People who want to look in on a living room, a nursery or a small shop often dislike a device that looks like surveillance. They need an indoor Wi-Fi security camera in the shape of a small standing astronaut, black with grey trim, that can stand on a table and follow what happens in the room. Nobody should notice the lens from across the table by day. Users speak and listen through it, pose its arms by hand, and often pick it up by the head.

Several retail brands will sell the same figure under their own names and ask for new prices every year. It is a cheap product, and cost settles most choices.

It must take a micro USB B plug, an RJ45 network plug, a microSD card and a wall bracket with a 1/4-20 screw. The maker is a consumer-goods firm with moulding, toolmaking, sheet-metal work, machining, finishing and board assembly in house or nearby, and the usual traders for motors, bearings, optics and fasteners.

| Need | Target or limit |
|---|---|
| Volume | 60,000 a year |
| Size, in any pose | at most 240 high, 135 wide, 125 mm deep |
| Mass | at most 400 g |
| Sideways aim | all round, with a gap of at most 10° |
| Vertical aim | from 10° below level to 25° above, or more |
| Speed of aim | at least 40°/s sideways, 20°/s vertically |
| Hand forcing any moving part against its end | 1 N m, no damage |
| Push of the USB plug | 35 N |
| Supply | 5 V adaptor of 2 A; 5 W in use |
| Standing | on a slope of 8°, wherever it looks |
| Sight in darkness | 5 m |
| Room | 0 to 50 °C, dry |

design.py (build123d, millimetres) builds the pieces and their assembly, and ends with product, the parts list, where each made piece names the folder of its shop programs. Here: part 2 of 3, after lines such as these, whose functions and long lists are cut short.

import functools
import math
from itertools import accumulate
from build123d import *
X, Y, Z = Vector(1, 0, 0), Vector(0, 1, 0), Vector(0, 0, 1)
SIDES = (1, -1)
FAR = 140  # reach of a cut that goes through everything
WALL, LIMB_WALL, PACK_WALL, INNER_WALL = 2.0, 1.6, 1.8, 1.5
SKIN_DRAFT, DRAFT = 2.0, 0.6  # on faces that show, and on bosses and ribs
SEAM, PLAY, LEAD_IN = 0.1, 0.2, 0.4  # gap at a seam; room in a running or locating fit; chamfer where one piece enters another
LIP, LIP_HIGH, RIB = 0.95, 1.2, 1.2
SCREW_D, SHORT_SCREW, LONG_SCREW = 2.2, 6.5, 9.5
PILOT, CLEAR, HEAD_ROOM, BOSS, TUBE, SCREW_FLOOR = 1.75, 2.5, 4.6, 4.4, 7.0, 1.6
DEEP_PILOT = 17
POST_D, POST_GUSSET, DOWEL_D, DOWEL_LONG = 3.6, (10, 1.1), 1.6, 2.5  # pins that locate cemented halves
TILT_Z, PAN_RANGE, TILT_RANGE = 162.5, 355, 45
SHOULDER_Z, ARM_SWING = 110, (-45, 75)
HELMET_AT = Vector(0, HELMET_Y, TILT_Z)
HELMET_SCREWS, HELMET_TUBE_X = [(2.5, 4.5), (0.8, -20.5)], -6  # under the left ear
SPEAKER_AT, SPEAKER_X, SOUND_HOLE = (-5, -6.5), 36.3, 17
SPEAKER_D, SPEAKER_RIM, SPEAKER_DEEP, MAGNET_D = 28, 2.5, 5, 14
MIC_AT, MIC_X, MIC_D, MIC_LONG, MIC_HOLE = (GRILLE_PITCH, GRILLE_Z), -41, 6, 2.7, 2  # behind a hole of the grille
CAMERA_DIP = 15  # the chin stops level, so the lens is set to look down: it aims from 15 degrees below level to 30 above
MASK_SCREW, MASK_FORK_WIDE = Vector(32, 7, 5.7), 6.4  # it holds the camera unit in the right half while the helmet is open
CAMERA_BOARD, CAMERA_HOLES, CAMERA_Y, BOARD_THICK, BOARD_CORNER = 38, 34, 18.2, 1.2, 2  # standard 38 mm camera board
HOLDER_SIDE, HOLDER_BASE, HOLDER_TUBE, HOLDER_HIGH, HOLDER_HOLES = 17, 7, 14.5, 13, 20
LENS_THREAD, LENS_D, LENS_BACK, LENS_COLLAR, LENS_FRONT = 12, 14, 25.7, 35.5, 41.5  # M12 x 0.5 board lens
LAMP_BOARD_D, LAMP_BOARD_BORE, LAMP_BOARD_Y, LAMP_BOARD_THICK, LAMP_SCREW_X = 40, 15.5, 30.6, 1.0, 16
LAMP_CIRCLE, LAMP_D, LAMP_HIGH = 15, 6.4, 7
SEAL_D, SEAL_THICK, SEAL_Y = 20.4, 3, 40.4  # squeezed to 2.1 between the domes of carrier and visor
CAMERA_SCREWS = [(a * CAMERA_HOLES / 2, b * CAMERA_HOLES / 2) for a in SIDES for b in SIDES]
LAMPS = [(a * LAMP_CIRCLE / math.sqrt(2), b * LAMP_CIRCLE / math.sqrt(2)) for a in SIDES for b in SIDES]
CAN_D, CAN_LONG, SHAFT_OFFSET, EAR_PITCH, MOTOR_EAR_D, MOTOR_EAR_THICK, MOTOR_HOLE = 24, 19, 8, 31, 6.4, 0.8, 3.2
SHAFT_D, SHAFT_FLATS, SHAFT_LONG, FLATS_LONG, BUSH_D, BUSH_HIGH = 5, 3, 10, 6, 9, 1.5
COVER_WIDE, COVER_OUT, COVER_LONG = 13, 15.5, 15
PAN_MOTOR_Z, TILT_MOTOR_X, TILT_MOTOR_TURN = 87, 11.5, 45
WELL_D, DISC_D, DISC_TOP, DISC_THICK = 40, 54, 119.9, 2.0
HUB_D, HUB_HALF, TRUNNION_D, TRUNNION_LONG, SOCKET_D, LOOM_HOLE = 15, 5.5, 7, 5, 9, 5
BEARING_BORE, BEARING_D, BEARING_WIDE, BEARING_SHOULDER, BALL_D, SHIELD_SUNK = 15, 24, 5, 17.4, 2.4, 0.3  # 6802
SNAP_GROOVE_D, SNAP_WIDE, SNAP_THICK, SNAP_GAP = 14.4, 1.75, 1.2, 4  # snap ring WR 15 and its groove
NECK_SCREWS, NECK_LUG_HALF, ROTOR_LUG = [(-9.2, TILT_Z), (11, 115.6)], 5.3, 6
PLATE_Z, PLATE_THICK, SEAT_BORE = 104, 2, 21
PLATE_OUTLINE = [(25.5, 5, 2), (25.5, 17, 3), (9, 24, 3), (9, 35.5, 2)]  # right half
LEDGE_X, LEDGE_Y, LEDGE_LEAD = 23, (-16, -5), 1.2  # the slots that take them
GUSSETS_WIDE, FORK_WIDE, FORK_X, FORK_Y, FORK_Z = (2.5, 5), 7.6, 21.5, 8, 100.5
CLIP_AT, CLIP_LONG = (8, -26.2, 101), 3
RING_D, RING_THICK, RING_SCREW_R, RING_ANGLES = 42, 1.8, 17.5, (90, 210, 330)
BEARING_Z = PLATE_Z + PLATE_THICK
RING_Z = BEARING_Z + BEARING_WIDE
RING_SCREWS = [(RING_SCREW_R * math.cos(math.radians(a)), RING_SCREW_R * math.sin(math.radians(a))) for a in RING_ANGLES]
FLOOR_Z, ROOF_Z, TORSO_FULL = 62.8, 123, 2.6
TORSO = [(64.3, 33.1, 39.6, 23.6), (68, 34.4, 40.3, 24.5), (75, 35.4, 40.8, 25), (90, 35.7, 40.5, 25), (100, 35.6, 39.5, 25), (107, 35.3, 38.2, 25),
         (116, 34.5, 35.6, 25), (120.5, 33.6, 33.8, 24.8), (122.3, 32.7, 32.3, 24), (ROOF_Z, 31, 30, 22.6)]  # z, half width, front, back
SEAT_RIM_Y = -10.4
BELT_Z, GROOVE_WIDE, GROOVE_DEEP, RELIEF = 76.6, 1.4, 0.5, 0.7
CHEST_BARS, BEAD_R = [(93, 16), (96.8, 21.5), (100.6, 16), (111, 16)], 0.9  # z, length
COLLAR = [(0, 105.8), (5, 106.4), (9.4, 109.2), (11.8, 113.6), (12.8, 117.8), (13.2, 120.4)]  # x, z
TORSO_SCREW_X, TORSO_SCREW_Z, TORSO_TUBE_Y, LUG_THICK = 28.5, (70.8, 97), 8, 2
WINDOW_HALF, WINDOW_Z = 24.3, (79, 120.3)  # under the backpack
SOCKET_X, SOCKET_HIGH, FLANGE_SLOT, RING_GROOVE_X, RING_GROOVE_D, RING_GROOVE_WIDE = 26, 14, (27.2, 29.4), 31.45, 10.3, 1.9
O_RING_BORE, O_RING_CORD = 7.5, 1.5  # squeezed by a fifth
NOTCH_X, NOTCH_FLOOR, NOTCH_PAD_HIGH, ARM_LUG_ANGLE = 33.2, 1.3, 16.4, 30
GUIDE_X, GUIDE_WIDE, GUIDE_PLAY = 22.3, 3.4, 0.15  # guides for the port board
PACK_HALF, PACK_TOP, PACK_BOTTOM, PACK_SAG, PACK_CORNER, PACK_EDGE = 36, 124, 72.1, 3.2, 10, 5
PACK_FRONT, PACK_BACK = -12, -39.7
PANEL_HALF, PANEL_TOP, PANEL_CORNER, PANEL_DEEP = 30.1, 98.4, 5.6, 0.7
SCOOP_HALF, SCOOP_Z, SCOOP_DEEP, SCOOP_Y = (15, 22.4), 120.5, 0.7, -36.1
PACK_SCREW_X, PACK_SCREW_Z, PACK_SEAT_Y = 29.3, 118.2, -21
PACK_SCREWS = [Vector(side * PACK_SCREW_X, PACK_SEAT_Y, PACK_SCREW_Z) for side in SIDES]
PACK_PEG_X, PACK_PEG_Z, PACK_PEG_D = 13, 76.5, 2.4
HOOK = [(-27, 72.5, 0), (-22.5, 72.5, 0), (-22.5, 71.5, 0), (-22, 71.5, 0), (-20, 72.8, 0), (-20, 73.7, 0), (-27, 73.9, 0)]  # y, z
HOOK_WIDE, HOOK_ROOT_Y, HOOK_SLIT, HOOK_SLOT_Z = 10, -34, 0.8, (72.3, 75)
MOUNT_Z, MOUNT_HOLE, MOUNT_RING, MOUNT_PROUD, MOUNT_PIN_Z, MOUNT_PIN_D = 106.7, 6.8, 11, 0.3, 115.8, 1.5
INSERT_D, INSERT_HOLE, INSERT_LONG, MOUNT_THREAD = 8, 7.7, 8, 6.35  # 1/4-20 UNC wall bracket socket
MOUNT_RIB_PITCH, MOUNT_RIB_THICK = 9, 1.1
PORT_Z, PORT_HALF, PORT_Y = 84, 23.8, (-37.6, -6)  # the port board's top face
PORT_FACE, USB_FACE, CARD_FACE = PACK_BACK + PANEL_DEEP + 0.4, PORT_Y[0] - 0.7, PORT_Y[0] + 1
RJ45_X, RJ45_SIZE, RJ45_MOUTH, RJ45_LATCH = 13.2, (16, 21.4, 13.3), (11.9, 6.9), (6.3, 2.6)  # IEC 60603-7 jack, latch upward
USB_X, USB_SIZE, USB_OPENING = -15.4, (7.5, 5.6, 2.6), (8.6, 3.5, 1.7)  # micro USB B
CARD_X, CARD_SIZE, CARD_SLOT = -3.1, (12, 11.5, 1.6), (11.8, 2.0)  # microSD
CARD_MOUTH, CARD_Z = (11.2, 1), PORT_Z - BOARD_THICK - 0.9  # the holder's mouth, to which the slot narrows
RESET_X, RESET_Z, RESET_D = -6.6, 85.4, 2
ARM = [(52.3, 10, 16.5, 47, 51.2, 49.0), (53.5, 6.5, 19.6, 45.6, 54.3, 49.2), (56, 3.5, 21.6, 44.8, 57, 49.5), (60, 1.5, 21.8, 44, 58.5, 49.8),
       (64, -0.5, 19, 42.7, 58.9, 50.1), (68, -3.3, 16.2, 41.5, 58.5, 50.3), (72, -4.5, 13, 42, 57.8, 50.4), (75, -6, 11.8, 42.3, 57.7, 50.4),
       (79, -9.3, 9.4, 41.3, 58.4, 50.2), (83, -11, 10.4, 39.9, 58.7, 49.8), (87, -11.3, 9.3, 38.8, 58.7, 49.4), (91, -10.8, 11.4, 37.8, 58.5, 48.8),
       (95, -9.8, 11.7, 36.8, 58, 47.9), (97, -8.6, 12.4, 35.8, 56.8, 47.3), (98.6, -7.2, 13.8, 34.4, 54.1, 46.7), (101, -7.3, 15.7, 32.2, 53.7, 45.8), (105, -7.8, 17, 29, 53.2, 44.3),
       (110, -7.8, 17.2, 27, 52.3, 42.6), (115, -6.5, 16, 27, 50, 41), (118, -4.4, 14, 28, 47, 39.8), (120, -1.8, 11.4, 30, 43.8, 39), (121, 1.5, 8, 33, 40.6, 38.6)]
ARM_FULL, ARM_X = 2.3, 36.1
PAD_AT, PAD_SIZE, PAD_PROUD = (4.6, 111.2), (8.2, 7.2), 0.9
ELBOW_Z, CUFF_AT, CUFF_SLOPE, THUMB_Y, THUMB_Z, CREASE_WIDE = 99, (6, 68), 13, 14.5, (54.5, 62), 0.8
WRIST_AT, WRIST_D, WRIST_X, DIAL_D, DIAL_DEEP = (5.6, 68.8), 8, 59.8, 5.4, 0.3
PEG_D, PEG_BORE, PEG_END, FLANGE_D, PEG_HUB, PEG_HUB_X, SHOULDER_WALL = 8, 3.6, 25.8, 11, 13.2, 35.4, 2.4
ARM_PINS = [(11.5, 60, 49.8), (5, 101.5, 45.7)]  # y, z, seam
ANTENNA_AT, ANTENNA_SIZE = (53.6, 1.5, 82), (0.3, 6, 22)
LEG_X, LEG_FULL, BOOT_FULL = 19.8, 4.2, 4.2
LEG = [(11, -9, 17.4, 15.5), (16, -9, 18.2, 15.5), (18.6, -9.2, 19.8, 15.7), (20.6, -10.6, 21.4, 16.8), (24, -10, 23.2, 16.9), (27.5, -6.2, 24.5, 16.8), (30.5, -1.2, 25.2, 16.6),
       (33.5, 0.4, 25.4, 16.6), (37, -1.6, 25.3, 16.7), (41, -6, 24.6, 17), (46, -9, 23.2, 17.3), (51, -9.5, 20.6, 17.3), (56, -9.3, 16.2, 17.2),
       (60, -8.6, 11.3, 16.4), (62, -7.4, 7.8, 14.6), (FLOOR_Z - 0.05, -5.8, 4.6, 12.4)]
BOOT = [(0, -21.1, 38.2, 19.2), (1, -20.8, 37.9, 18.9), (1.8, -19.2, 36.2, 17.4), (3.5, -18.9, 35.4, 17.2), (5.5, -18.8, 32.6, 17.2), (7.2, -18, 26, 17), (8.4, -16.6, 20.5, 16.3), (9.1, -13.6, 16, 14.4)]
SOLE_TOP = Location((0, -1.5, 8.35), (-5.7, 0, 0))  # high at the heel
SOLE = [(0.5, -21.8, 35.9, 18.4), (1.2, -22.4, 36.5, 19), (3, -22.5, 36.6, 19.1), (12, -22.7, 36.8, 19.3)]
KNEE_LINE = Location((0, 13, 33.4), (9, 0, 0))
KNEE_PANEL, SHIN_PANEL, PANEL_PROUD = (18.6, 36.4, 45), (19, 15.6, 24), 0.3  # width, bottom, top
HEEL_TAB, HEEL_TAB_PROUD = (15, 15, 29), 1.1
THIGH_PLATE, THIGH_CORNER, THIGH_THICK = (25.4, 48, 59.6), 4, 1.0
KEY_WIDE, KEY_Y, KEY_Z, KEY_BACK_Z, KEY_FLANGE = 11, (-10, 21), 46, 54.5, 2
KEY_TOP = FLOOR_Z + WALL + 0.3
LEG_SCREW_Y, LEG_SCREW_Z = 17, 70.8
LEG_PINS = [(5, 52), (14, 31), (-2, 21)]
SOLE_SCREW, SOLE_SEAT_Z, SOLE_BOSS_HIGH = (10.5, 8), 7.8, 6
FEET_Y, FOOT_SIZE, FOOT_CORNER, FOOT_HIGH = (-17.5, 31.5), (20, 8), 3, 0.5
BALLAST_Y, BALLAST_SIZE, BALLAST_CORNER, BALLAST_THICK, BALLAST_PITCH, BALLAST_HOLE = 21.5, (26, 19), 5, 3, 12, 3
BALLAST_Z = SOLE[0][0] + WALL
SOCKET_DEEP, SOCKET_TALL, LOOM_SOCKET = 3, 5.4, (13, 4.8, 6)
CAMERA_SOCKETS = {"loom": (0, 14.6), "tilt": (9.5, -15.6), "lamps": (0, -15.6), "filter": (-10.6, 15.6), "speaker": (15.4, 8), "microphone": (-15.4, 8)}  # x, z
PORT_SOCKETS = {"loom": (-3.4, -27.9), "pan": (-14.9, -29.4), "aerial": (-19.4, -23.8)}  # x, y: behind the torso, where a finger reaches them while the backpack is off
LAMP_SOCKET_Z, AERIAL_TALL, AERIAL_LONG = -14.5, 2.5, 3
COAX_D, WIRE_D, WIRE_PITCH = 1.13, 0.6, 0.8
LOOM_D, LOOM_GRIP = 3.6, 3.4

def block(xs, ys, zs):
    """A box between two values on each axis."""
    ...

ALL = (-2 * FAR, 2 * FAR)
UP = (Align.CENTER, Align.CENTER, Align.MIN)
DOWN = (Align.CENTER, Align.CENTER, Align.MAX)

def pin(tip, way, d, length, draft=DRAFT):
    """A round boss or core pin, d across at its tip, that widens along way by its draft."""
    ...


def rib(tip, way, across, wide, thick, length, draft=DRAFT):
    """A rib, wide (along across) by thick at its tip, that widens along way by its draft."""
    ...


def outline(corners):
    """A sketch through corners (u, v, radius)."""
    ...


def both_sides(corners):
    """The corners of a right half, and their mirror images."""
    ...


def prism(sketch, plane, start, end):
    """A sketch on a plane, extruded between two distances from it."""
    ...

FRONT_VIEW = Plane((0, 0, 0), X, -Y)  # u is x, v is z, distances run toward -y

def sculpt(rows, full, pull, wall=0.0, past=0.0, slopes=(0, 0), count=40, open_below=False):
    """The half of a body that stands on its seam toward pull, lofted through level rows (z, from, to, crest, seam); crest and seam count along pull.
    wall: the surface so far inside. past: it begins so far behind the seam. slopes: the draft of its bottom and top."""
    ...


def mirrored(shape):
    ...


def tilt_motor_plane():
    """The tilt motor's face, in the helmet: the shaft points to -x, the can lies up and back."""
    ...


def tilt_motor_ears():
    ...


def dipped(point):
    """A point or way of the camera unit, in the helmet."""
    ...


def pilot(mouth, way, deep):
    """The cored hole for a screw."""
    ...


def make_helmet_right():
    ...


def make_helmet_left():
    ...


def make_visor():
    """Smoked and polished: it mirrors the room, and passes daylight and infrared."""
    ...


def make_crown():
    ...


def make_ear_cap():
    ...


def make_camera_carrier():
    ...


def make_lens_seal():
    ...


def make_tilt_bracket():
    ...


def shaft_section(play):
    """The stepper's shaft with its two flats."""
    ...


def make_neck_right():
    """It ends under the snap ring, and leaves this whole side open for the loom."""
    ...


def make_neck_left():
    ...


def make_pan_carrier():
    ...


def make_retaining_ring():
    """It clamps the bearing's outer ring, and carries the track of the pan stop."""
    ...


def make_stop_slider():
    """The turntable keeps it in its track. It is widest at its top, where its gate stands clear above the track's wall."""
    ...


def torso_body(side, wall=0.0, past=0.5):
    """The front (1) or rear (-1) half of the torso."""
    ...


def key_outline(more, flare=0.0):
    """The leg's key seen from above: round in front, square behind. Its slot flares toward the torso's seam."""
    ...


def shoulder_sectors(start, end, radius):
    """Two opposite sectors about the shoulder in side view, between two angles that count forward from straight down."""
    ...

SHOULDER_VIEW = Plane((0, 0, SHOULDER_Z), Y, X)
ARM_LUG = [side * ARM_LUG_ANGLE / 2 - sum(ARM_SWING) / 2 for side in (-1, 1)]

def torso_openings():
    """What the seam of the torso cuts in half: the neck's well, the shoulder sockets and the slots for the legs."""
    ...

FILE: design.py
def shoulder_pads(way):
    """A box on each side: its walls are the two bearings of the arm's peg, and its slot traps the peg's flange."""
    near, far = FLANGE_SLOT
    with BuildPart() as part:
        for x, high in ((SOCKET_X, SOCKET_HIGH), (NOTCH_X - NOTCH_FLOOR, NOTCH_PAD_HIGH)):
            add(rib(((x + ARM_X + 4) / 2, -2 * way.Y, SHOULDER_Z), way, X, ARM_X + 4 - x, high, FAR / 4))
        add(rib(((near + far) / 2, -2 * way.Y, SHOULDER_Z), way, X, far - near + SEAM / 2, FLANGE_D + 3 * PLAY, FAR / 4, -DRAFT), mode=Mode.SUBTRACT)
    return [part.part, mirrored(part.part)]


def belt(side):
    with BuildPart() as part:
        add(rib((0, -2 * side, BELT_Z), Y * side, X, FAR, GROOVE_WIDE - 0.4, FAR / 3))
        add(torso_body(side, GROOVE_DEEP, 1), mode=Mode.SUBTRACT)
        if side < 0:
            add(rib((0, -FAR / 3, BELT_Z), Y, X, WELL_D, FAR, FAR / 2), mode=Mode.SUBTRACT)  # not behind the backpack
    return part.part


def chest_bead(line):
    """A round rib on the chest through points (x, z), which runs out at its ends."""
    skin = [max((hit for hit, _ in torso_body(1).find_intersection_points(Axis((x, 1, z), Y))), key=lambda hit: hit.Y) for x, z in line]
    sunk = [point - Y * (BEAD_R + 0.1 if k in (0, len(skin) - 1) else BEAD_R - RELIEF) for k, point in enumerate(skin)]
    with BuildPart() as part:
        with BuildLine() as path:
            Spline(sunk)
        with BuildSketch(Plane(path.line @ 0, z_dir=path.line % 0)):
            Circle(BEAD_R)
        sweep()
    return part.part


def make_torso_front():
    screws = [Vector(side * TORSO_SCREW_X, TORSO_TUBE_Y, z) for side in SIDES for z in TORSO_SCREW_Z]
    screws += [Vector(side * x, y + LUG_THICK, z) for side in SIDES for x, y, z in ((LEG_X, LEG_SCREW_Y, LEG_SCREW_Z), (FORK_X, FORK_Y, FORK_Z))]
    collar = [*((-x, z) for x, z in reversed(COLLAR[1:])), *COLLAR]
    bars = [[(length * k / 10, z) for k in range(-5, 6)] for z, length in CHEST_BARS]
    with BuildPart() as room:
        add(torso_body(1, WALL, 1))
        add([*shoulder_pads(Y), *(pin(screw, Y, BOSS, FAR) for screw in screws)], mode=Mode.SUBTRACT)
        for z in (PLATE_Z - SEAM - RIB / 2, BEARING_Z + SEAM + RIB / 2):  # slot for the pan carrier's tongue
            add(rib((0, PLATE_OUTLINE[-1][1] - 4, z), Y, X, 14, RIB, 8), mode=Mode.SUBTRACT)
    with BuildPart() as rebate:
        add(torso_body(1, WALL - LIP - SEAM, 1))
        add(block(ALL, (-1, LIP_HIGH + PLAY), (KEY_TOP + 1, FAR)), mode=Mode.INTERSECT)
        add([block(ALL, ALL, (SHOULDER_Z - NOTCH_PAD_HIGH / 2 - 0.5, SHOULDER_Z + NOTCH_PAD_HIGH / 2 + 0.5))], mode=Mode.SUBTRACT)
    with BuildPart() as part:
        add(torso_body(1))
        add([chest_bead(line) for line in (collar, *bars)])
        for cut in (belt(1), room.part, block(ALL, (0, -FAR), ALL), rebate.part, torso_openings()):
            add(cut, mode=Mode.SUBTRACT)
        add([pilot(screw, Y, min(DEEP_PILOT, (23 if abs(screw.X) > FORK_X else 33) - screw.Y)) for screw in screws], mode=Mode.SUBTRACT)
    return part.part


def leg_room(more=0.0):
    """Under the floor and ahead of the seat's rim: the legs stand here."""
    drop = 2 * WELL_D * math.tan(math.radians(DRAFT))
    return prism(outline([(SEAT_RIM_Y - more, 0, 0), (SEAT_RIM_Y - more, FLOOR_Z + more - 0.1, 0), (SEAT_RIM_Y + 2 * WELL_D, FLOOR_Z + more - 0.1 + drop, 0), (SEAT_RIM_Y + 2 * WELL_D, 0, 0)]), Plane.YZ, -FAR, FAR)


def pack_window(more=0.0):
    with BuildSketch() as sketch:
        with Locations((0, sum(WINDOW_Z) / 2)):
            RectangleRounded(2 * (WINDOW_HALF + more), WINDOW_Z[1] - WINDOW_Z[0] + 2 * more, 2)
    return prism(sketch.sketch, FRONT_VIEW, -PACK_FRONT, FAR)


def board_guides():
    """Two ribs beside the window, each with a blind slot: the port board slides in from behind, and their ends take the push of the plugs."""
    return [rib((side * (GUIDE_X + GUIDE_WIDE / 2), PORT_Y[1] + WALL, PORT_Z - BOARD_THICK / 2), -Y, X, GUIDE_WIDE, BOARD_THICK + 2 * (GUIDE_PLAY + RIB), WELL_D) for side in SIDES]


def board_slot(more=0.0):
    return rib((0, PORT_Y[1] + SEAM + more, PORT_Z - BOARD_THICK / 2), -Y, X, 2 * (PORT_HALF + GUIDE_PLAY + more), BOARD_THICK + 2 * (GUIDE_PLAY + more), WELL_D)


def carrier_ledges():
    """A slot with a lead-in on each shoulder's box: the pan carrier's wings rest in them, so that the head is carried behind its neck as well as ahead of it."""
    (end, mouth), gap = LEDGE_Y, PLATE_THICK + SEAM
    z, wide = PLATE_Z + gap / 2, 2 * (LEDGE_X + GUIDE_WIDE + WALL)
    with BuildPart() as part:
        add([rib((side * (LEDGE_X + GUIDE_WIDE / 2), mouth, z), -Y, X, GUIDE_WIDE, gap + PLAY + 2 * RIB, WELL_D) for side in SIDES])
        add([rib((0, end, z), Y, X, wide, gap, mouth - end), rib((0, mouth - LEDGE_LEAD, z), Y, X, wide, gap, LEDGE_LEAD, 30)], mode=Mode.SUBTRACT)
    return part.part


def make_torso_rear():
    tubes = [Vector(side * TORSO_SCREW_X, TORSO_TUBE_Y, z) for side in SIDES for z in TORSO_SCREW_Z]
    hook_slot = block((-HOOK_WIDE / 2 - 0.4, HOOK_WIDE / 2 + 0.4), (PACK_FRONT, -FAR), HOOK_SLOT_Z)
    with BuildPart() as room:
        add(torso_body(-1, WALL, LIP_HIGH + 1))
        add(rib((0, LIP_HIGH + 2, FLOOR_Z + WALL / 2 + 0.1), -Y, X, FAR, WALL - 0.2, WELL_D), mode=Mode.SUBTRACT)  # the floor
        add([*shoulder_pads(-Y), *board_guides(), carrier_ledges(), *(pin(tube, -Y, TUBE, WELL_D) for tube in tubes)], mode=Mode.SUBTRACT)
        add([rib((tube.X + math.copysign(TUBE / 2, tube.X), 2, tube.Z), -Y, X, TUBE, 3, WELL_D) for tube in tubes], mode=Mode.SUBTRACT)  # webs to the wall
        add([pin(screw + Y * (LONG_SCREW + 1), -Y, BOSS, LONG_SCREW) for screw in PACK_SCREWS], mode=Mode.SUBTRACT)
    with BuildPart() as window:
        add(pack_window())
        add([*board_guides(), carrier_ledges()], mode=Mode.SUBTRACT)
    with BuildPart() as tongue:
        add(torso_body(-1, WALL - LIP, LIP_HIGH + 0.5))
        add(block(ALL, (-0.3, LIP_HIGH), (KEY_TOP + 1.5, FAR)), mode=Mode.INTERSECT)
        add(block(ALL, ALL, (TORSO_SCREW_Z[1], SHOULDER_Z + NOTCH_PAD_HIGH / 2 + 1)), mode=Mode.SUBTRACT)
        add([block(ALL, ALL, (z - 2.5, z + 2.5)) for z in TORSO_SCREW_Z], mode=Mode.SUBTRACT)
    with BuildPart() as part:
        add(torso_body(-1))
        add(belt(-1), mode=Mode.SUBTRACT)
        add(block(ALL, (0, FAR), ALL), mode=Mode.SUBTRACT)
        add([tongue.part, *(pin(screw, Y, BOSS, LONG_SCREW) for screw in PACK_SCREWS)])
        add(room.part, mode=Mode.SUBTRACT)
        add([pin(tube, -Y, TUBE - 0.5, TORSO_TUBE_Y, 1.5) for tube in tubes])
        for cut in (leg_room(), window.part, board_slot(), hook_slot, torso_openings()):
            add(cut, mode=Mode.SUBTRACT)
        for tube in tubes:
            add([pin(tube, -Y, CLEAR, 2 * SCREW_FLOOR, 0), pin(tube - Y * SCREW_FLOOR, -Y, HEAD_ROOM, WELL_D)], mode=Mode.SUBTRACT)
        add([pilot(screw, Y, LONG_SCREW) for screw in PACK_SCREWS], mode=Mode.SUBTRACT)
        add([pin((side * PACK_PEG_X, PACK_FRONT, PACK_PEG_Z), -Y, PACK_PEG_D + SEAM / 2, FAR, 0) for side in SIDES], mode=Mode.SUBTRACT)
    return part.part


def pack_body(wall, past=0.0):
    """The backpack, wall inside its skin, reaching past its rim."""
    half, low = PACK_HALF - wall, PACK_BOTTOM + wall
    with BuildPart() as part:
        with BuildSketch(FRONT_VIEW.offset(-PACK_FRONT - past)) as sketch:
            with BuildLine():
                Polyline((-half, low + PACK_SAG), (-half, PACK_TOP - wall), (half, PACK_TOP - wall), (half, low + PACK_SAG))
                ThreePointArc((half, low + PACK_SAG), (0, low), (-half, low + PACK_SAG))
            make_face()
            fillet(sketch.vertices(), PACK_CORNER - wall)
        extrude(amount=PACK_FRONT - PACK_BACK - wall + past, taper=1)
        fillet(part.faces().sort_by(Axis.Y)[0].edges(), PACK_EDGE - wall)
    return part.part


def torso_back(more):
    """The torso's back without its rounded top: the backpack's rim follows it."""
    rows = [(z, -half - more, half + more, back + more, 0) for z, half, _, back in [*TORSO[1:-3], (ROOF_Z + 3, TORSO[-3][1] - 1, 0, TORSO[-4][3])]]
    return sculpt(rows, TORSO_FULL, -Y, past=0.5, count=12)


def hook_slits():
    """They free a tongue in the backpack's underside: a fingernail lifts it to let the hook go."""
    return [rib((side * (HOOK_WIDE + HOOK_SLIT) / 2, HOOK_ROOT_Y, PACK_BOTTOM + 1), Y, Z, 3 * PACK_WALL, HOOK_SLIT, PACK_FRONT - HOOK_ROOT_Y) for side in SIDES]


def card_funnel():
    """The card's slot narrows through the wall to the holder's mouth."""
    with BuildPart() as part:
        for y, z, size in ((PACK_BACK + PANEL_DEEP, CARD_Z - PLAY, CARD_SLOT), (PACK_BACK + PACK_WALL, CARD_Z + SEAM / 2, [side + SEAM for side in CARD_MOUTH])):
            with BuildSketch(FRONT_VIEW.offset(-y)):
                with Locations((CARD_X, z)):
                    Rectangle(*size)
        loft(ruled=True)
    return part.part


def make_backpack():
    inside, mount = PACK_BACK + PACK_WALL, Vector(0, PACK_BACK, MOUNT_Z)
    with BuildPart() as room:
        add(pack_body(PACK_WALL, 1))
        add([pin(screw, -Y, TUBE, FAR / 4) for screw in PACK_SCREWS], mode=Mode.SUBTRACT)
        add([rib(screw + Vector(side * 3, 0, 3), -Y, (side, 0, 1), 6, 5, FAR / 4) for side, screw in zip(SIDES, PACK_SCREWS)], mode=Mode.SUBTRACT)
        add(pin(mount + Y * (INSERT_LONG + RIB), -Y, INSERT_D + 2 * WALL, FAR / 4), mode=Mode.SUBTRACT)
        add(rib((CARD_X, CARD_FACE - SEAM, CARD_Z - (CARD_MOUTH[1] + RIB) / 2 - 0.02), -Y, X, CARD_SIZE[0], RIB, 2 * WALL), mode=Mode.SUBTRACT)  # sill up to the card holder
        for side in SIDES:
            step, tall = side * MOUNT_RIB_PITCH / 2, PACK_TOP - MOUNT_Z + MOUNT_RIB_PITCH / 2  # ribs lead the bracket's load from the boss into the side walls and the roof
            add(rib(mount + Vector(0, INSERT_LONG + RIB, step), -Y, X, 2 * PACK_HALF, MOUNT_RIB_THICK, FAR / 4), mode=Mode.SUBTRACT)
            add(rib((step, mount.Y + INSERT_LONG + RIB, PACK_TOP - tall / 2), -Y, Z, tall, MOUNT_RIB_THICK, FAR / 4), mode=Mode.SUBTRACT)
            add(rib((side * PACK_PEG_X, PACK_SEAT_Y, PACK_PEG_Z - 1.2), -Y, X, PACK_PEG_D, 2 * PACK_PEG_D, FAR / 4), mode=Mode.SUBTRACT)
            for z in (PORT_Z + PLAY + RIB / 2, PORT_Z - BOARD_THICK - PLAY - RIB / 2):  # rails for the port board
                add(rib((side * (PORT_HALF + 6.4), inside + 8, z), -Y, X, 15, RIB, 10), mode=Mode.SUBTRACT)
    with BuildPart() as hook:
        add(prism(outline(HOOK), Plane.YZ, -HOOK_WIDE, HOOK_WIDE))
        add(rib((0, PACK_SEAT_Y + 2, PACK_BOTTOM), -Y, X, HOOK_WIDE - 0.8, HOOK_WIDE, HOOK_WIDE), mode=Mode.INTERSECT)
    with BuildPart() as scoop:
        extrude(FRONT_VIEW.offset(1 - PACK_BACK) * outline(both_sides([(SCOOP_HALF[0], SCOOP_Z, 3), (SCOOP_HALF[1], PACK_TOP + 2.5, 0)])), SCOOP_Y - PACK_BACK + 1, dir=Y, taper=DRAFT)
        add(pack_body(SCOOP_DEEP, 1), mode=Mode.SUBTRACT)
    with BuildPart() as part:
        add(pack_body(0))
        add(scoop.part, mode=Mode.SUBTRACT)
        panel = outline(both_sides([(PANEL_HALF, PACK_BOTTOM - 1, 0), (PANEL_HALF, PANEL_TOP, PANEL_CORNER)]))
        extrude(FRONT_VIEW.offset(-PACK_BACK - PANEL_DEEP) * panel, 2 * PANEL_DEEP, dir=-Y, taper=-50, mode=Mode.SUBTRACT)
        add(pin(mount - Y * MOUNT_PROUD, Y, MOUNT_RING, MOUNT_PROUD, 60))
        add(room.part, mode=Mode.SUBTRACT)
        add(torso_back(SEAM), mode=Mode.SUBTRACT)
        add([pin((side * PACK_PEG_X, PACK_SEAT_Y - 1, PACK_PEG_Z), -Y, PACK_PEG_D - 0.2, 4) for side in SIDES])
        add(hook.part)
        add(hook_slits(), mode=Mode.SUBTRACT)
        for screw in PACK_SCREWS:
            add([pin(screw, -Y, CLEAR, 2 * SCREW_FLOOR, 0), pin(screw - Y * SCREW_FLOOR, -Y, HEAD_ROOM, FAR / 4)], mode=Mode.SUBTRACT)
        add([pin(mount + Y * RIB, Y, INSERT_HOLE, INSERT_LONG), card_funnel()], mode=Mode.SUBTRACT)
        with BuildSketch(FRONT_VIEW.offset(-inside - 1)):
            for z, d in ((MOUNT_Z, MOUNT_HOLE), (MOUNT_PIN_Z, MOUNT_PIN_D)):
                with Locations((0, z)):
                    Circle(d / 2)
            with Locations((RESET_X, RESET_Z)):
                Circle(RESET_D / 2)
            with Locations((RJ45_X, PORT_Z + RJ45_SIZE[2] / 2)):
                RectangleRounded(RJ45_SIZE[0] + 0.8, RJ45_SIZE[2] + 0.4, 0.6)
            with Locations((USB_X, PORT_Z - 0.4)):
                add(usb_outline(*USB_OPENING))
        extrude(amount=FAR, mode=Mode.SUBTRACT)
    return part.part


def usb_outline(wide, high, bevel):
    return outline(both_sides([(wide / 2 - bevel, 0, 0), (wide / 2, bevel, 0), (wide / 2, high, 0.3)]))


# ---------------------------------------------------------------- arms

@functools.cache
def arm_body(side, wall=0.0, past=-0.02):
    """The outer (1) or inner (-1) half of the right arm."""
    rows = [(z, back, front, side * (outer if side > 0 else inner), side * seam) for z, back, front, inner, outer, seam in ARM]
    return sculpt(rows, ARM_FULL, X * side, wall, past, (-2, 2), 52)


def arm_creases(side):
    with BuildPart() as part:
        add(Location((0, *CUFF_AT), (CUFF_SLOPE, 0, 0)) * block(ALL, ALL, (-CREASE_WIDE / 2, CREASE_WIDE / 2)))
        if side < 0:
            add(block(ALL, (THUMB_Y - CREASE_WIDE / 2, THUMB_Y + CREASE_WIDE / 2), THUMB_Z))
        add(block((ARM_X + 4, FAR), (-FAR, PAD_AT[0]), (ELBOW_Z - CREASE_WIDE / 2, ELBOW_Z + CREASE_WIDE / 2)))
        add(arm_body(side, GROOVE_DEEP, 1), mode=Mode.SUBTRACT)
    return part.part


@functools.cache
def make_right_arm_outer():
    with BuildPart() as pad:
        with BuildSketch(Plane.YZ.offset(ARM_X + 9)):
            with Locations(PAD_AT):
                Ellipse(*PAD_SIZE)
        extrude(amount=FAR)
        add(arm_body(1, -PAD_PROUD), mode=Mode.INTERSECT)
    with BuildPart() as wrist:
        add(pin((WRIST_X, *WRIST_AT), -X, WRIST_D, 5, 3))
        fillet(wrist.faces().sort_by(Axis.X)[-1].edges(), 0.7)
        add(pin((WRIST_X - DIAL_DEEP, *WRIST_AT), X, DIAL_D - 2 * DIAL_DEEP, DIAL_DEEP, 45), mode=Mode.SUBTRACT)
    with BuildPart() as room:
        add(arm_body(1, LIMB_WALL, 1))
        for y, z, x in ARM_PINS:  # posts for the dowels, each with a gusset
            add([pin((x + PLAY + 0.6, y, z), X, POST_D, FAR / 4), rib((x + PLAY + 1.2, y, z), X, Y, *POST_GUSSET, FAR / 4)], mode=Mode.SUBTRACT)
        x, y, z = ANTENNA_AT
        add([rib((x, y, z + step), X, Y, ANTENNA_SIZE[1], RIB, 10) for step in (-8, 0, 8)], mode=Mode.SUBTRACT)
    with BuildPart() as part:
        add(arm_body(1))
        add(arm_creases(1), mode=Mode.SUBTRACT)
        add([pad.part, wrist.part])
        add(room.part, mode=Mode.SUBTRACT)
        add([pin((x, y, z), X, DOWEL_D + 1.5 * SEAM, 6, -DRAFT) for y, z, x in ARM_PINS], mode=Mode.SUBTRACT)
    return part.part


@functools.cache
def make_right_arm_inner():
    shoulder, r, flange, (near, far) = Plane((0, 0, SHOULDER_Z), X, Z), PEG_D / 2, FLANGE_D / 2, (FLANGE_SLOT[0] + PLAY, FLANGE_SLOT[1] - PLAY)
    with BuildPart() as peg:  # the torso's halves close round its flange, so the arm turns but can't be pulled off
        with BuildSketch(shoulder):
            Polygon((PEG_HUB_X, 0), (PEG_HUB_X, r + LEAD_IN), (PEG_HUB_X - LEAD_IN, r), (far, r), (far, flange - LEAD_IN), (far - LEAD_IN, flange), (near + LEAD_IN, flange), (near, flange - LEAD_IN),
                    (near, r), (PEG_END + PLAY, r), (PEG_END, r - PLAY), (PEG_END, 0), align=None)
        revolve(axis=Axis(shoulder.origin, X))
    with BuildPart() as room:
        add(arm_body(-1, LIMB_WALL, 1))
        add(block((0, ARM_X + SHOULDER_WALL), ALL, ALL), mode=Mode.SUBTRACT)
        add([pin((x - PLAY - 0.6, y, z), -X, POST_D - 0.6, FAR / 4) for y, z, x in ARM_PINS], mode=Mode.SUBTRACT)
    with BuildPart() as part:
        add(arm_body(-1))
        for cut in (arm_creases(-1), block((0, ARM_X), ALL, ALL), room.part):
            add(cut, mode=Mode.SUBTRACT)
        add([pin((x + PLAY + DOWEL_LONG, y, z), -X, DOWEL_D, DOWEL_LONG + 2, 0) for y, z, x in ARM_PINS])
        add([peg.part, pin((PEG_HUB_X, 0, SHOULDER_Z), X, PEG_HUB, ARM_X + 0.5 - PEG_HUB_X, 0)])
        add(prism(shoulder_sectors(*ARM_LUG, PEG_HUB / 2 - SEAM / 2), SHOULDER_VIEW, NOTCH_X + 0.15, ARM_X))  # two lugs that end the swing
        add(pin((PEG_END, 0, SHOULDER_Z), X, PEG_BORE, ARM_X + SHOULDER_WALL + 0.5 - PEG_END), mode=Mode.SUBTRACT)
    return part.part


def make_left_arm_outer():
    return mirrored(make_right_arm_outer())


def make_left_arm_inner():
    return mirrored(make_right_arm_inner())


# ---------------------------------------------------------------- legs

def on_seam(rows):
    return [(*row, 0) for row in rows]


@functools.cache
def leg_body(wall=0.0, past=0.5):
    return sculpt(on_seam(LEG), LEG_FULL, X, wall, past, (0, 1.2), 44, open_below=wall > 1)


@functools.cache
def boot_body(wall=0.0, past=0.5):
    return SOLE_TOP * sculpt(on_seam(BOOT), BOOT_FULL, X, wall, past, (-0.7, 2.5), 24, open_below=wall > 0)


def leg_patch(size, corner, ys):
    """A prism through the leg from front or back: a panel's outline, with draft from the seam."""
    wide, low, high = size
    lean = wide / 2 * math.tan(math.radians(DRAFT))
    flank = [(wide / 2, low + lean, corner), (wide / 2, high - lean, corner)]
    return prism(outline([(0, low, 0), *flank, (0, high, 0), *both_sides(flank)[2:]]), FRONT_VIEW, -ys[1], -ys[0])


def slab(low, high):
    """A level layer of the leg, with draft from the seam."""
    return rib((KEY_WIDE, 0, (low + high) / 2), -X, Y, FAR, high - low - 2 * KEY_WIDE * math.tan(math.radians(DRAFT)), 2 * KEY_WIDE)


def leg_key(wall):
    """The hollow key that slides into the torso's floor."""
    with BuildPart() as part:
        add(prism(key_outline(-wall), Plane.XY, KEY_Z, FAR))
        add(slab(0, KEY_TOP + (-SEAM if wall else PLAY)), mode=Mode.INTERSECT)
        with BuildPart(mode=Mode.SUBTRACT):
            add(block(ALL, (-FAR, 0), (0, KEY_TOP - WALL)))
            add(slab(KEY_BACK_Z + wall, FAR), mode=Mode.SUBTRACT)
    return part.part

@functools.cache
def leg_half():
    """Thigh, shin and boot, on +x."""
    middle, (screw_x, screw_y) = sum(KEY_Y) / 2, SOLE_SCREW
    with BuildPart() as panels:
        add([leg_patch(panel, 1, (middle + 8, FAR)) for panel in (KNEE_PANEL, SHIN_PANEL)])
        add(leg_body(-PANEL_PROUD, 0.7), mode=Mode.INTERSECT)
    with BuildPart() as heel_tab:
        add(leg_patch(HEEL_TAB, 4, (-FAR, middle)))
        add(leg_body(-HEEL_TAB_PROUD, 0.7), mode=Mode.INTERSECT)
    with BuildPart() as knee_groove:
        add(KNEE_LINE * rib((-2, 0, 0), X, Y, FAR, GROOVE_WIDE - 0.2, FAR / 4))
        add(leg_body(GROOVE_DEEP, 1), mode=Mode.SUBTRACT)
    with BuildPart() as room:
        add(leg_body(LIMB_WALL, 1))
        add(boot_body(LIMB_WALL, 1.2))
        add(leg_key(LIMB_WALL))
        add([pin((SEAM, y, z), X, POST_D, FAR / 4) for y, z in LEG_PINS], mode=Mode.SUBTRACT)
        add(rib((screw_x - BOSS / 2, screw_y, SOLE_SEAT_Z + SOLE_BOSS_HIGH / 2), X, Y, BOSS, SOLE_BOSS_HIGH, 12), mode=Mode.SUBTRACT)
    with BuildPart() as part:
        add(leg_body())
        add(knee_groove.part, mode=Mode.SUBTRACT)
        for feature in (panels.part, heel_tab.part, boot_body(0, 0.6), leg_key(0)):
            add(feature)
        with BuildPart():  # flange
            add(prism(key_outline(KEY_FLANGE), Plane.XY, KEY_Z, FAR))
            add(slab(KEY_TOP, KEY_TOP + LIMB_WALL), mode=Mode.INTERSECT)
        add(rib((TUBE / 2, LEG_SCREW_Y + LUG_THICK / 2, LEG_SCREW_Z - 1), -X, Z, TUBE + 2, LUG_THICK - 0.08, TUBE))
        add(room.part, mode=Mode.SUBTRACT)
        add(block((0, -FAR), ALL, ALL), mode=Mode.SUBTRACT)
        add([pin((0, 0, LEG_SCREW_Z), Y, CLEAR, FAR, 0), pilot(Vector(screw_x, screw_y, SOLE_SEAT_Z - 1), Z, SOLE_BOSS_HIGH + 2)], mode=Mode.SUBTRACT)
    return part.part


def make_leg_right_half():
    with BuildPart() as part:
        add(leg_half())
        add([pin((-DOWEL_LONG, y, z), X, DOWEL_D - SEAM, DOWEL_LONG + 1, 1) for y, z in LEG_PINS])
    return part.part


def make_leg_left_half():
    with BuildPart() as part:
        add(leg_half())
        add([pin((0, y, z), X, DOWEL_D + SEAM, SHORT_SCREW, -DRAFT) for y, z in LEG_PINS], mode=Mode.SUBTRACT)
    return mirrored(part.part)


def make_thigh_plate():
    with BuildPart() as part:
        add(leg_patch(THIGH_PLATE, THIGH_CORNER, (0, FAR)))
        add(leg_body(-THIGH_THICK - SEAM, 0.7), mode=Mode.INTERSECT)
        add(leg_body(-SEAM, 1), mode=Mode.SUBTRACT)
        add(prism(key_outline(SEAM), Plane.XY, KEY_Z, KEY_TOP), mode=Mode.SUBTRACT)
        add(block((0, -FAR), ALL, ALL), mode=Mode.SUBTRACT)
        mirror(about=Plane.YZ)
    return part.part


def sole_body(wall):
    with BuildPart() as part:
        add(sculpt(on_seam([*SOLE, (SOLE[-1][0] + 2 * WALL, *(size + math.copysign(0.1, size) for size in SOLE[-1][1:]))]), BOOT_FULL, X, wall, 0.6, count=24))
        add(block((0, -FAR), ALL, ALL), mode=Mode.SUBTRACT)
        mirror(about=Plane.YZ)
    return part.part


def make_sole():
    towers = [Vector(side * SOLE_SCREW[0], SOLE_SCREW[1], SOLE_SEAT_Z - 0.04) for side in SIDES]
    with BuildPart() as part:
        add(sole_body(0))
        add(sole_body(WALL), mode=Mode.SUBTRACT)
        split(bisect_by=Plane(SOLE_TOP), keep=Keep.BOTTOM)
        for tower in towers:
            add(pin(tower, -Z, TUBE, tower.Z - SOLE[0][0] - 1))
            add([pin(tower, -Z, CLEAR, FAR, 0), pin(tower - Z * SCREW_FLOOR, -Z, HEAD_ROOM, FAR)], mode=Mode.SUBTRACT)
        add([pin((side * BALLAST_PITCH / 2, BALLAST_Y, BALLAST_Z + WALL), -Z, BALLAST_HOLE - 0.3, WALL + 0.5) for side in SIDES])
    return part.part


def make_ballast():
    with BuildPart() as part:
        with BuildSketch():
            RectangleRounded(*BALLAST_SIZE, BALLAST_CORNER)
            with GridLocations(BALLAST_PITCH, 0, 2, 1):
                Circle(BALLAST_HOLE / 2, mode=Mode.SUBTRACT)
        extrude(amount=BALLAST_THICK)
    return part.part


def make_foot():
    with BuildPart() as part:
        with BuildSketch():
            RectangleRounded(*FOOT_SIZE, FOOT_CORNER)
        extrude(amount=FOOT_HIGH)
    return part.part


# ---------------------------------------------------------------- circuit boards, bare

PORT_MIDDLE = sum(PORT_Y) / 2
PORT_SIZE, PORT_CORNER = (2 * PORT_HALF, PORT_Y[1] - PORT_Y[0]), 0.6
CAMERA_BOARD_HOLES = [*CAMERA_SCREWS, *((side * HOLDER_HOLES / 2, 0) for side in SIDES)]
LAMP_HOLES = [(side * LAMP_SCREW_X, 0) for side in SIDES]
BOARD_HOLE = 2.3


def make_port_board():
    with BuildPart() as part:
        with BuildSketch():
            RectangleRounded(*PORT_SIZE, PORT_CORNER)
        extrude(amount=BOARD_THICK)
    return part.part


def make_camera_board():
    with BuildPart() as part:
        with BuildSketch():
            RectangleRounded(CAMERA_BOARD, CAMERA_BOARD, BOARD_CORNER)
            with Locations(CAMERA_BOARD_HOLES):
                Circle(BOARD_HOLE / 2, mode=Mode.SUBTRACT)
        extrude(amount=BOARD_THICK)
    return part.part


def make_lamp_board():
    with BuildPart() as part:
        with BuildSketch():
            Circle(LAMP_BOARD_D / 2)
            Circle(LAMP_BOARD_BORE / 2, mode=Mode.SUBTRACT)
            with Locations(LAMP_HOLES):
                Circle(BOARD_HOLE / 2, mode=Mode.SUBTRACT)
        extrude(amount=LAMP_BOARD_THICK)
    return part.part


# ---------------------------------------------------------------- bought parts


def make_screw(length):
    head_r, head_high, point = 2.1, 1.83, 1.76
    with BuildPart() as part:
        with BuildSketch(Plane.XZ):
            Polygon((0, -length), (0.2, -length), (SCREW_D / 2, point - length), (SCREW_D / 2, 0), (head_r, 0), (head_r, 1.06), (1.4, head_high), (0, head_high), align=None)
        revolve(axis=Axis.Z)
        with BuildSketch(Plane.XY.offset(head_high)):  # cross recess
            Rectangle(2.2, 0.5)
            Rectangle(0.5, 2.2)
        extrude(amount=-1, mode=Mode.SUBTRACT)
    return part.part


def make_stepper_case():
    """The shaft is on the z axis, the face at z = 0."""
    with BuildPart() as part:
        with BuildSketch():
            with Locations((0, SHAFT_OFFSET)):
                SlotCenterToCenter(EAR_PITCH, MOTOR_EAR_D)
                with GridLocations(EAR_PITCH, 0, 2, 1):
                    Circle(MOTOR_HOLE / 2, mode=Mode.SUBTRACT)
        extrude(amount=-MOTOR_EAR_THICK)
        with Locations((0, SHAFT_OFFSET)):
            Cylinder(CAN_D / 2, CAN_LONG, align=DOWN)
            Box(COVER_WIDE, COVER_OUT, COVER_LONG, align=(Align.CENTER, Align.MIN, Align.MAX))
        Cylinder(BUSH_D / 2, BUSH_HIGH, align=UP)
        Cylinder(SHAFT_D / 2 + 0.02, SHAFT_LONG + PLAY, mode=Mode.SUBTRACT)
    return part.part


def make_stepper_shaft():
    with BuildPart() as part:
        with Locations((0, 0, -SHAFT_LONG / 2)):
            Cylinder(SHAFT_D / 2, 1.5 * SHAFT_LONG - FLATS_LONG, align=UP)
        add(prism(shaft_section(0), Plane.XY, 0, SHAFT_LONG))
        chamfer(part.faces().sort_by(Axis.Z)[-1].edges(), 0.3)
    return part.part


def bearing_ring(bore, outside, balls):
    """A ring of the bearing, with the path of the balls added or taken away."""
    with BuildPart() as part:
        Cylinder(outside / 2, BEARING_WIDE, align=UP)
        Cylinder(bore / 2, BEARING_WIDE, align=UP, mode=Mode.SUBTRACT)
        with Locations((0, 0, BEARING_WIDE / 2)):
            Torus((BEARING_BORE + BEARING_D) / 4, BALL_D / 2 - (0.02 if balls == Mode.ADD else 0), mode=balls)
    return part.part


def make_inner_ring():
    return bearing_ring(BEARING_BORE, BEARING_SHOULDER + 0.5, Mode.SUBTRACT)


def make_outer_ring():
    with BuildPart() as part:
        add(bearing_ring(BEARING_SHOULDER + 0.6, BEARING_D, Mode.ADD))
        with Locations((0, 0, 0), (0, 0, BEARING_WIDE)):
            Cylinder(SEAT_BORE / 2, 2 * SHIELD_SUNK, mode=Mode.SUBTRACT)
    return part.part


def make_snap_ring():
    with BuildPart() as part:
        with BuildSketch():
            Circle(SNAP_GROOVE_D / 2 + SNAP_WIDE)
            Circle(SNAP_GROOVE_D / 2, mode=Mode.SUBTRACT)
            Rectangle(SNAP_GROOVE_D, SNAP_GAP, align=(Align.MIN, Align.CENTER), mode=Mode.SUBTRACT)
        extrude(amount=SNAP_THICK)
    return part.part


def make_bracket_nut():
    with BuildPart() as part:
        Cylinder(INSERT_D / 2, INSERT_LONG, align=UP)
        Cylinder(MOUNT_THREAD / 2, INSERT_LONG - 1, align=UP, mode=Mode.SUBTRACT)
    return part.part


def make_o_ring():
    with BuildPart() as part:
        Torus((O_RING_BORE + O_RING_CORD) / 2, O_RING_CORD / 2)
    return part.part


def make_lens_holder():
    """It stands on the board at z = 0; the filter's coil lies toward +y."""
    with BuildPart() as part:
        with BuildSketch():
            RectangleRounded(HOLDER_SIDE, HOLDER_SIDE, 1)
            SlotCenterToCenter(HOLDER_HOLES, BOSS)
            with GridLocations(HOLDER_HOLES, 0, 2, 1):
                Circle(PILOT / 2, mode=Mode.SUBTRACT)
        extrude(amount=HOLDER_BASE)
        Cylinder(HOLDER_TUBE / 2, HOLDER_HIGH, align=UP)
        with Locations((0, HOLDER_SIDE / 2, HOLDER_BASE)):
            Box(12, 11, 4.4, align=DOWN)
        Box(HOLDER_SIDE - 3, HOLDER_SIDE - 3, HOLDER_BASE / 2, align=UP, mode=Mode.SUBTRACT)
        Box(8, 8, HOLDER_HIGH, align=UP, mode=Mode.SUBTRACT)
        with Locations((0, 0, HOLDER_BASE - 1)):
            Cylinder(LENS_THREAD / 2, HOLDER_HIGH, align=UP, mode=Mode.SUBTRACT)
    return part.part


def make_lens():
    collar, front = LENS_COLLAR - LENS_BACK, LENS_FRONT - LENS_BACK
    with BuildPart() as part:
        with BuildSketch(Plane.XZ):
            Polygon((0, 0), (LENS_THREAD / 2, 0), (LENS_THREAD / 2, collar), (LENS_D / 2, collar), (LENS_D / 2, front), (5.6, front), (4, front - 1), (0, front - 0.4), align=None)
        revolve(axis=Axis.Z)
    return part.part


def make_lamp():
    with BuildPart() as part:
        Cylinder(LAMP_D / 2, LAMP_HIGH, align=UP)
        fillet(part.edges().sort_by(Axis.Z)[-1], LAMP_D / 2 - 0.6)
    return part.part


def make_speaker():
    """Its gasket is at z = 0, its magnet above."""
    with BuildPart() as part:
        with BuildSketch(Plane.XZ):
            rim, magnet = SPEAKER_D / 2, MAGNET_D / 2
            Polygon((0, 0.8), (magnet, 1.4), (rim - 1.5, 0.4), (rim - 1.5, 0), (rim, 0), (rim, SPEAKER_RIM), (magnet, SPEAKER_RIM + 0.5), (magnet, SPEAKER_DEEP), (0, SPEAKER_DEEP), align=None)
        revolve(axis=Axis.Z)
    return part.part


def make_microphone():
    with BuildPart() as part:
        Cylinder(MIC_D / 2, MIC_LONG, align=UP)
    return part.part


def make_antenna():
    with BuildPart() as part:
        Box(*ANTENNA_SIZE, align=(Align.MAX, Align.CENTER, Align.CENTER))
    return part.part


def make_socket(wide, deep=SOCKET_DEEP, tall=SOCKET_TALL):
    """A socket with its plug seated; the plug's key shows on one side."""
    with BuildPart() as part:
        Box(wide, deep, tall - 1.2, align=UP)
        Box(wide - 1, deep - 0.8, tall, align=UP)
        with Locations((0, 0.3, 0)):
            Box(1, deep - 0.8, tall, align=UP)
    return part.part


def make_aerial_plug():
    """A U.FL socket with its plug; the lead leaves toward +y."""
    with BuildPart() as part:
        Box(2.6, 2.6, 0.4, align=UP)
        Cylinder(1, AERIAL_TALL, align=UP)
        with Locations((0, 0, AERIAL_TALL)):
            Box(1.6, AERIAL_LONG, 1.4, align=(Align.CENTER, Align.MIN, Align.MAX))
    return part.part


MOUTH = (Align.CENTER, Align.MIN, Align.MIN)  # a port's mouth is at y = 0, its board at z = 0


def make_network_jack():
    with BuildPart() as part:
        Box(*RJ45_SIZE, align=MOUTH)
        with Locations((0, 0, 2.1)):
            Box(RJ45_MOUTH[0], 14, RJ45_MOUTH[1], align=MOUTH, mode=Mode.SUBTRACT)
            Box(RJ45_LATCH[0], 14, RJ45_MOUTH[1] + RJ45_LATCH[1], align=MOUTH, mode=Mode.SUBTRACT)
    return part.part


def make_usb_socket():
    wide, long, high = USB_SIZE
    with BuildPart() as part:
        add(prism(usb_outline(wide, high, 1), FRONT_VIEW, -long, 0))
        add(prism(usb_outline(wide - 0.6, high - 0.6, 0.8), Plane((0, 0, 0.3), X, -Y), -3.6, 0), mode=Mode.SUBTRACT)
        with Locations((0, 0.8, 1.3)):
            Box(5, 3, 0.6, align=MOUTH)
    return part.part


def make_card_holder():
    with BuildPart() as part:
        Box(*CARD_SIZE, align=MOUTH)
        mouth = Vector(0, 0, PORT_Z - BOARD_THICK - CARD_Z)
        add([rib(mouth, Y, X, *CARD_MOUTH, CARD_SIZE[1] - 1, 0), rib(mouth + Y * LEAD_IN, -Y, X, *CARD_MOUTH, LEAD_IN, 20)], mode=Mode.SUBTRACT)
    return part.part


def facing(point, way, across=None):
    """A place at point whose z axis points along way."""
    return Location(Plane(origin=Vector(point), x_dir=across, z_dir=way))


def in_helmet(x, y, z):
    return HELMET_AT + Vector(x, y, z)


def numbered(name, first, last):
    return [f"{name}-{k}" for k in range(first, last + 1)]


if __name__ == "__main__":
    short_screw, long_screw, stepper_case, stepper_shaft = make_screw(SHORT_SCREW), make_screw(LONG_SCREW), make_stepper_case(), make_stepper_shaft()
    leg_right, leg_left, thigh_plate, sole, foot = make_leg_right_half(), make_leg_left_half(), make_thigh_plate(), make_sole(), make_foot()
    ear_cap, lamp, o_ring, ballast = make_ear_cap(), make_lamp(), make_o_ring(), make_ballast()
    loom_socket, motor_socket, pair_socket, lamp_socket = make_socket(*LOOM_SOCKET), make_socket(7), make_socket(4), make_socket(6)
    helmet, legs = Location(HELMET_AT), [Location((side * LEG_X, 0, 0)) for side in SIDES]
    tilt_motor, camera = helmet * Location(tilt_motor_plane()), helmet * Rotation(-CAMERA_DIP, 0, 0)
    camera_back = CAMERA_Y - BOARD_THICK
    on_camera = {name: camera * facing((x, camera_back, z), -Y, Z if name in ("speaker", "microphone") else X) for name, (x, z) in CAMERA_SOCKETS.items()}
    on_port = {name: Location((x, y, PORT_Z), 180 if name == "loom" else 0) for name, (x, y) in PORT_SOCKETS.items()}
    lamp_back = LAMP_BOARD_Y - LAMP_BOARD_THICK

    assembly = Compound(children=[
        Location() * make_torso_front(),  # Torso front-1
        Location() * make_torso_rear(),  # Torso rear-1
        Location() * make_backpack(),  # Backpack-1
        facing((0, PACK_BACK + RIB, MOUNT_Z), Y) * make_bracket_nut(),  # Bracket nut-1
        *[leg * leg_right for leg in legs],  # Leg right half
        *[leg * leg_left for leg in legs],  # Leg left half
        *[leg * thigh_plate for leg in legs],  # Thigh plate
        *[leg * sole for leg in legs],  # Sole
        *[leg * Location((0, BALLAST_Y, BALLAST_Z)) * ballast for leg in legs],  # Ballast
        *[leg * Location((0, y, 0)) * foot for leg in legs for y in FEET_Y],  # Foot pad
        Location() * make_right_arm_outer(),  # Right arm outer-1
        Location() * make_right_arm_inner(),  # Right arm inner-1
        Location() * make_left_arm_outer(),  # Left arm outer-1
        Location() * make_left_arm_inner(),  # Left arm inner-1
        *[facing((side * RING_GROOVE_X, 0, SHOULDER_Z), X) * o_ring for side in SIDES],  # Shoulder ring
        Location((-ANTENNA_AT[0], *ANTENNA_AT[1:]), (0, 0, 180)) * make_antenna(),  # Antenna-1
        Location() * make_pan_carrier(),  # Pan carrier-1
        Location((0, 0, BEARING_Z)) * make_inner_ring(),  # Bearing inner ring-1
        Location((0, 0, BEARING_Z)) * make_outer_ring(),  # Bearing outer ring-1
        Location((0, 0, BEARING_Z - SNAP_THICK)) * make_snap_ring(),  # Snap ring-1
        Location((0, 0, RING_Z)) * make_retaining_ring(),  # Retaining ring-1
        Location((0, 0, RING_Z + RING_THICK)) * make_stop_slider(),  # Stop slider-1
        *[place * stepper_case for place in (Location((0, 0, PAN_MOTOR_Z)), tilt_motor)],  # Stepper
        *[place * stepper_shaft for place in (Location((0, 0, PAN_MOTOR_Z)), facing((TILT_MOTOR_X, 0, TILT_Z), -X, Y))],  # Stepper shaft
        Location() * make_neck_right(),  # Neck right-1
        Location() * make_neck_left(),  # Neck left-1
        Location((0, PORT_MIDDLE, PORT_Z - BOARD_THICK)) * make_port_board(),  # Port board-1
        Location((RJ45_X, PORT_FACE, PORT_Z)) * make_network_jack(),  # Network jack-1
        Location((USB_X, USB_FACE, PORT_Z)) * make_usb_socket(),  # USB socket-1
        Location((CARD_X, CARD_FACE, PORT_Z - BOARD_THICK), (0, 180, 0)) * make_card_holder(),  # Card holder-1
        helmet * make_helmet_right(),  # Helmet right-1
        helmet * make_helmet_left(),  # Helmet left-1
        helmet * make_crown(),  # Crown-1
        helmet * make_visor(),  # Visor-1
        *[helmet * Rotation(0, 0, turn) * ear_cap for turn in (0, 180)],  # Ear cap
        helmet * make_tilt_bracket(),  # Tilt bracket-1
        camera * make_camera_carrier(),  # Camera carrier-1
        camera * facing((0, CAMERA_Y, 0), -Y, X) * make_camera_board(),  # Camera board-1
        camera * facing((0, CAMERA_Y, 0), Y, -X) * make_lens_holder(),  # Lens holder-1
        camera * facing((0, LENS_BACK, 0), Y) * make_lens(),  # Lens-1
        camera * facing((0, SEAL_Y, 0), Y) * make_lens_seal(),  # Lens seal-1
        camera * facing((0, lamp_back, 0), Y, -X) * make_lamp_board(),  # Lamp board-1
        *[camera * facing((x, LAMP_BOARD_Y, z), Y) * lamp for x, z in LAMPS],  # Infrared lamp
        facing(in_helmet(SPEAKER_X, *SPEAKER_AT), -X) * make_speaker(),  # Speaker-1
        facing(in_helmet(MIC_X, *MIC_AT), X) * make_microphone(),  # Microphone-1
        *[place * loom_socket for place in (on_port["loom"], on_camera["loom"])],  # Loom plug
        *[place * motor_socket for place in (on_port["pan"], on_camera["tilt"])],  # Motor plug
        *[place * lamp_socket for place in (camera * facing((0, lamp_back, LAMP_SOCKET_Z), -Y, X), on_camera["lamps"])],  # Lamp plug
        *[on_camera[name] * pair_socket for name in ("filter", "speaker", "microphone")],  # Two-way plug
        on_port["aerial"] * make_aerial_plug(),  # Aerial plug-1
        *[leg * facing((side * SOLE_SCREW[0], SOLE_SCREW[1], SOLE_SEAT_Z - 0.04 - SCREW_FLOOR), -Z) * short_screw for leg in legs for side in SIDES],  # Sole screw
        *[leg * facing((0, LEG_SCREW_Y, LEG_SCREW_Z), -Y) * long_screw for leg in legs],  # Leg screw
        *[facing((side * TORSO_SCREW_X, TORSO_TUBE_Y - SCREW_FLOOR, z), -Y) * long_screw for z in TORSO_SCREW_Z for side in SIDES],  # Torso screw
        *[facing(screw - Y * SCREW_FLOOR, -Y) * long_screw for screw in PACK_SCREWS],  # Backpack screw
        *[facing((side * FORK_X, FORK_Y, FORK_Z), -Y) * long_screw for side in SIDES],  # Pan carrier screw
        *[Location((x, y, RING_Z + RING_THICK)) * short_screw for x, y in RING_SCREWS],  # Ring screw
        *[facing((side * EAR_PITCH / 2, SHAFT_OFFSET, PAN_MOTOR_Z - MOTOR_EAR_THICK), -Z) * short_screw for side in SIDES],  # Pan motor screw
        *[facing((-SCREW_FLOOR, y, z), -X) * short_screw for y, z in NECK_SCREWS],  # Neck screw
        *[facing(HELMET_AT + ear - X * SCREW_FLOOR, -X) * long_screw for ear in tilt_motor_ears()],  # Tilt motor screw
        *[facing(in_helmet(HELMET_TUBE_X - SCREW_FLOOR, y, z), -X) * long_screw for y, z in HELMET_SCREWS],  # Helmet screw
        camera * facing(MASK_SCREW - X * SCREW_FLOOR, -X) * short_screw,  # Camera carrier screw-1
        *[camera * facing((x, camera_back, z), -Y) * short_screw for x, z in CAMERA_BOARD_HOLES],  # Camera screw
        *[camera * facing((x, lamp_back, z), -Y) * short_screw for x, z in LAMP_HOLES],  # Lamp board screw
    ])

    def made(name, finish, material="ABS"):
        return name, {"folder": name.lower().replace(" ", "_"), "material": material, "finish": finish}

    BLACK, GREY = "#111113 plastic", "#5a5b5d plastic"
    STEPPER = "24BYJ48 geared stepper motor 5 V 1 W, gearbox 64:1"
    black_pieces = ["Torso front", "Torso rear", "Leg right half", "Leg left half", "Right arm outer", "Right arm inner", "Left arm outer", "Left arm inner",
                    "Neck right", "Neck left", "Helmet right", "Helmet left", "Crown", "Ear cap", "Tilt bracket", "Pan carrier", "Stop slider"]
    short_screws = ["Sole screw", "Ring screw", "Pan motor screw", "Neck screw", "Camera carrier screw", "Camera screw", "Lamp board screw"]
    long_screws = ["Leg screw", "Pan carrier screw", "Torso screw", "Backpack screw", "Tilt motor screw", "Helmet screw"]
    camera_plugs = ["Loom plug-2", "Motor plug-2", "Lamp plug-2", *numbered("Two-way plug", 1, 3)]
    port_parts = ["Network jack-1", "USB socket-1", "Card holder-1", "Loom plug-1", "Motor plug-1", "Aerial plug-1"]
    lamp_parts = [*numbered("Infrared lamp", 1, 4), "Lamp plug-1"]

    def put(copies, way=None, travel=20):
        return {"put": [copies] if isinstance(copies, str) else copies, **({"from": list(way), "travel": travel} if way else {})}

    def sole_steps(k):
        return {"group": f"sole {k}", "steps": [put(f"Sole-{k}"), put(f"Ballast-{k}", Z)]}

    def leg_steps(k):
        return {"group": f"leg {k}", "steps": [put(f"Leg right half-{k}"), put(f"Leg left half-{k}", -X), put(f"Thigh plate-{k}", Y), put(f"@sole {k}", -Z),
                                               put(numbered("Sole screw", 2 * k - 1, 2 * k), -Z), put(numbered("Foot pad", 2 * k - 1, 2 * k), -Z)]}

    def cable(d, colour, points):
        return {"d": d, "finish": f"{colour} plastic", "through": [[body, list(point), list(Vector(way).normalized())] for body, point, way in points]}

    def wires(colours, across, body, points):
        """Single wires side by side."""
        shifts = [across.normalized() * (k - (len(colours) - 1) / 2) * WIRE_PITCH for k in range(len(colours))]
        return [cable(WIRE_D, colour, [(body, Vector(point) + shift, way) for point, way in points]) for colour, shift in zip(colours, shifts)]

    def head_wires(colours, across, points, socket):
        """Wires through points of the helmet into a plug on the camera board."""
        return wires(colours, across, "head", [*((HELMET_AT + point, way) for point, way in points), (on_camera[socket].position - AHEAD * SOCKET_TALL, AHEAD)])

    def in_camera(points):
        return [(dipped(point), dipped(way)) for point, way in points]

    AHEAD, PHASES, PAIR = dipped(Y), ("blue", "pink", "yellow", "orange", "red"), ("red", "black")
    motor_lead, aerial = Vector(0, SHAFT_OFFSET + COVER_OUT, -3), on_port["aerial"].position + Z * (AERIAL_TALL - 0.7)
    tilt_lead, pan_plug = tilt_motor_plane(), on_port["pan"].position + Z * SOCKET_TALL
    loom = cable(LOOM_D, "black", [  # it winds on and off the rotor out of its loop over the network jack, and a loop in the helmet takes the nod; both loops are drawn at rest
        ("frame", on_port["loom"].position + Z * LOOM_SOCKET[2], Z), ("frame", CLIP_AT, X), ("frame", (23.6, -11.6, 100.2), (0.12, 1, -0.14)), ("frame", (17, 2.7, 95.8), (-0.85, 0.47, -0.2)),
        ("neck", (2.3, 4.4, 100.1), (-0.8, -0.3, 0.53)), ("neck", (-3.4, 0.3, 111.7), (0.05, -0.2, 1)), ("neck", (0, 0, 126), Z), ("neck", (0, 0, 140), Z), ("neck", (-0.5, 0, TILT_Z - HUB_D / 2), Z), ("neck", (-0.5, 0, TILT_Z + HUB_D / 2), Z),
        ("head", (2.7, -10.4, 187.3), (-0.15, -0.86, 0.5)), ("head", (-4.8, -21.9, 188.9), (-0.77, -0.56, -0.3)), ("head", (-14.8, -23.8, 181.5), (-0.62, 0.3, -0.72)), ("head", (-18.5, -14.5, 172.8), (0.14, 0.9, -0.4)),
        ("head", (0, 17.4, 175.2), AHEAD), ("head", on_camera["loom"].position - AHEAD * LOOM_SOCKET[2], AHEAD)])
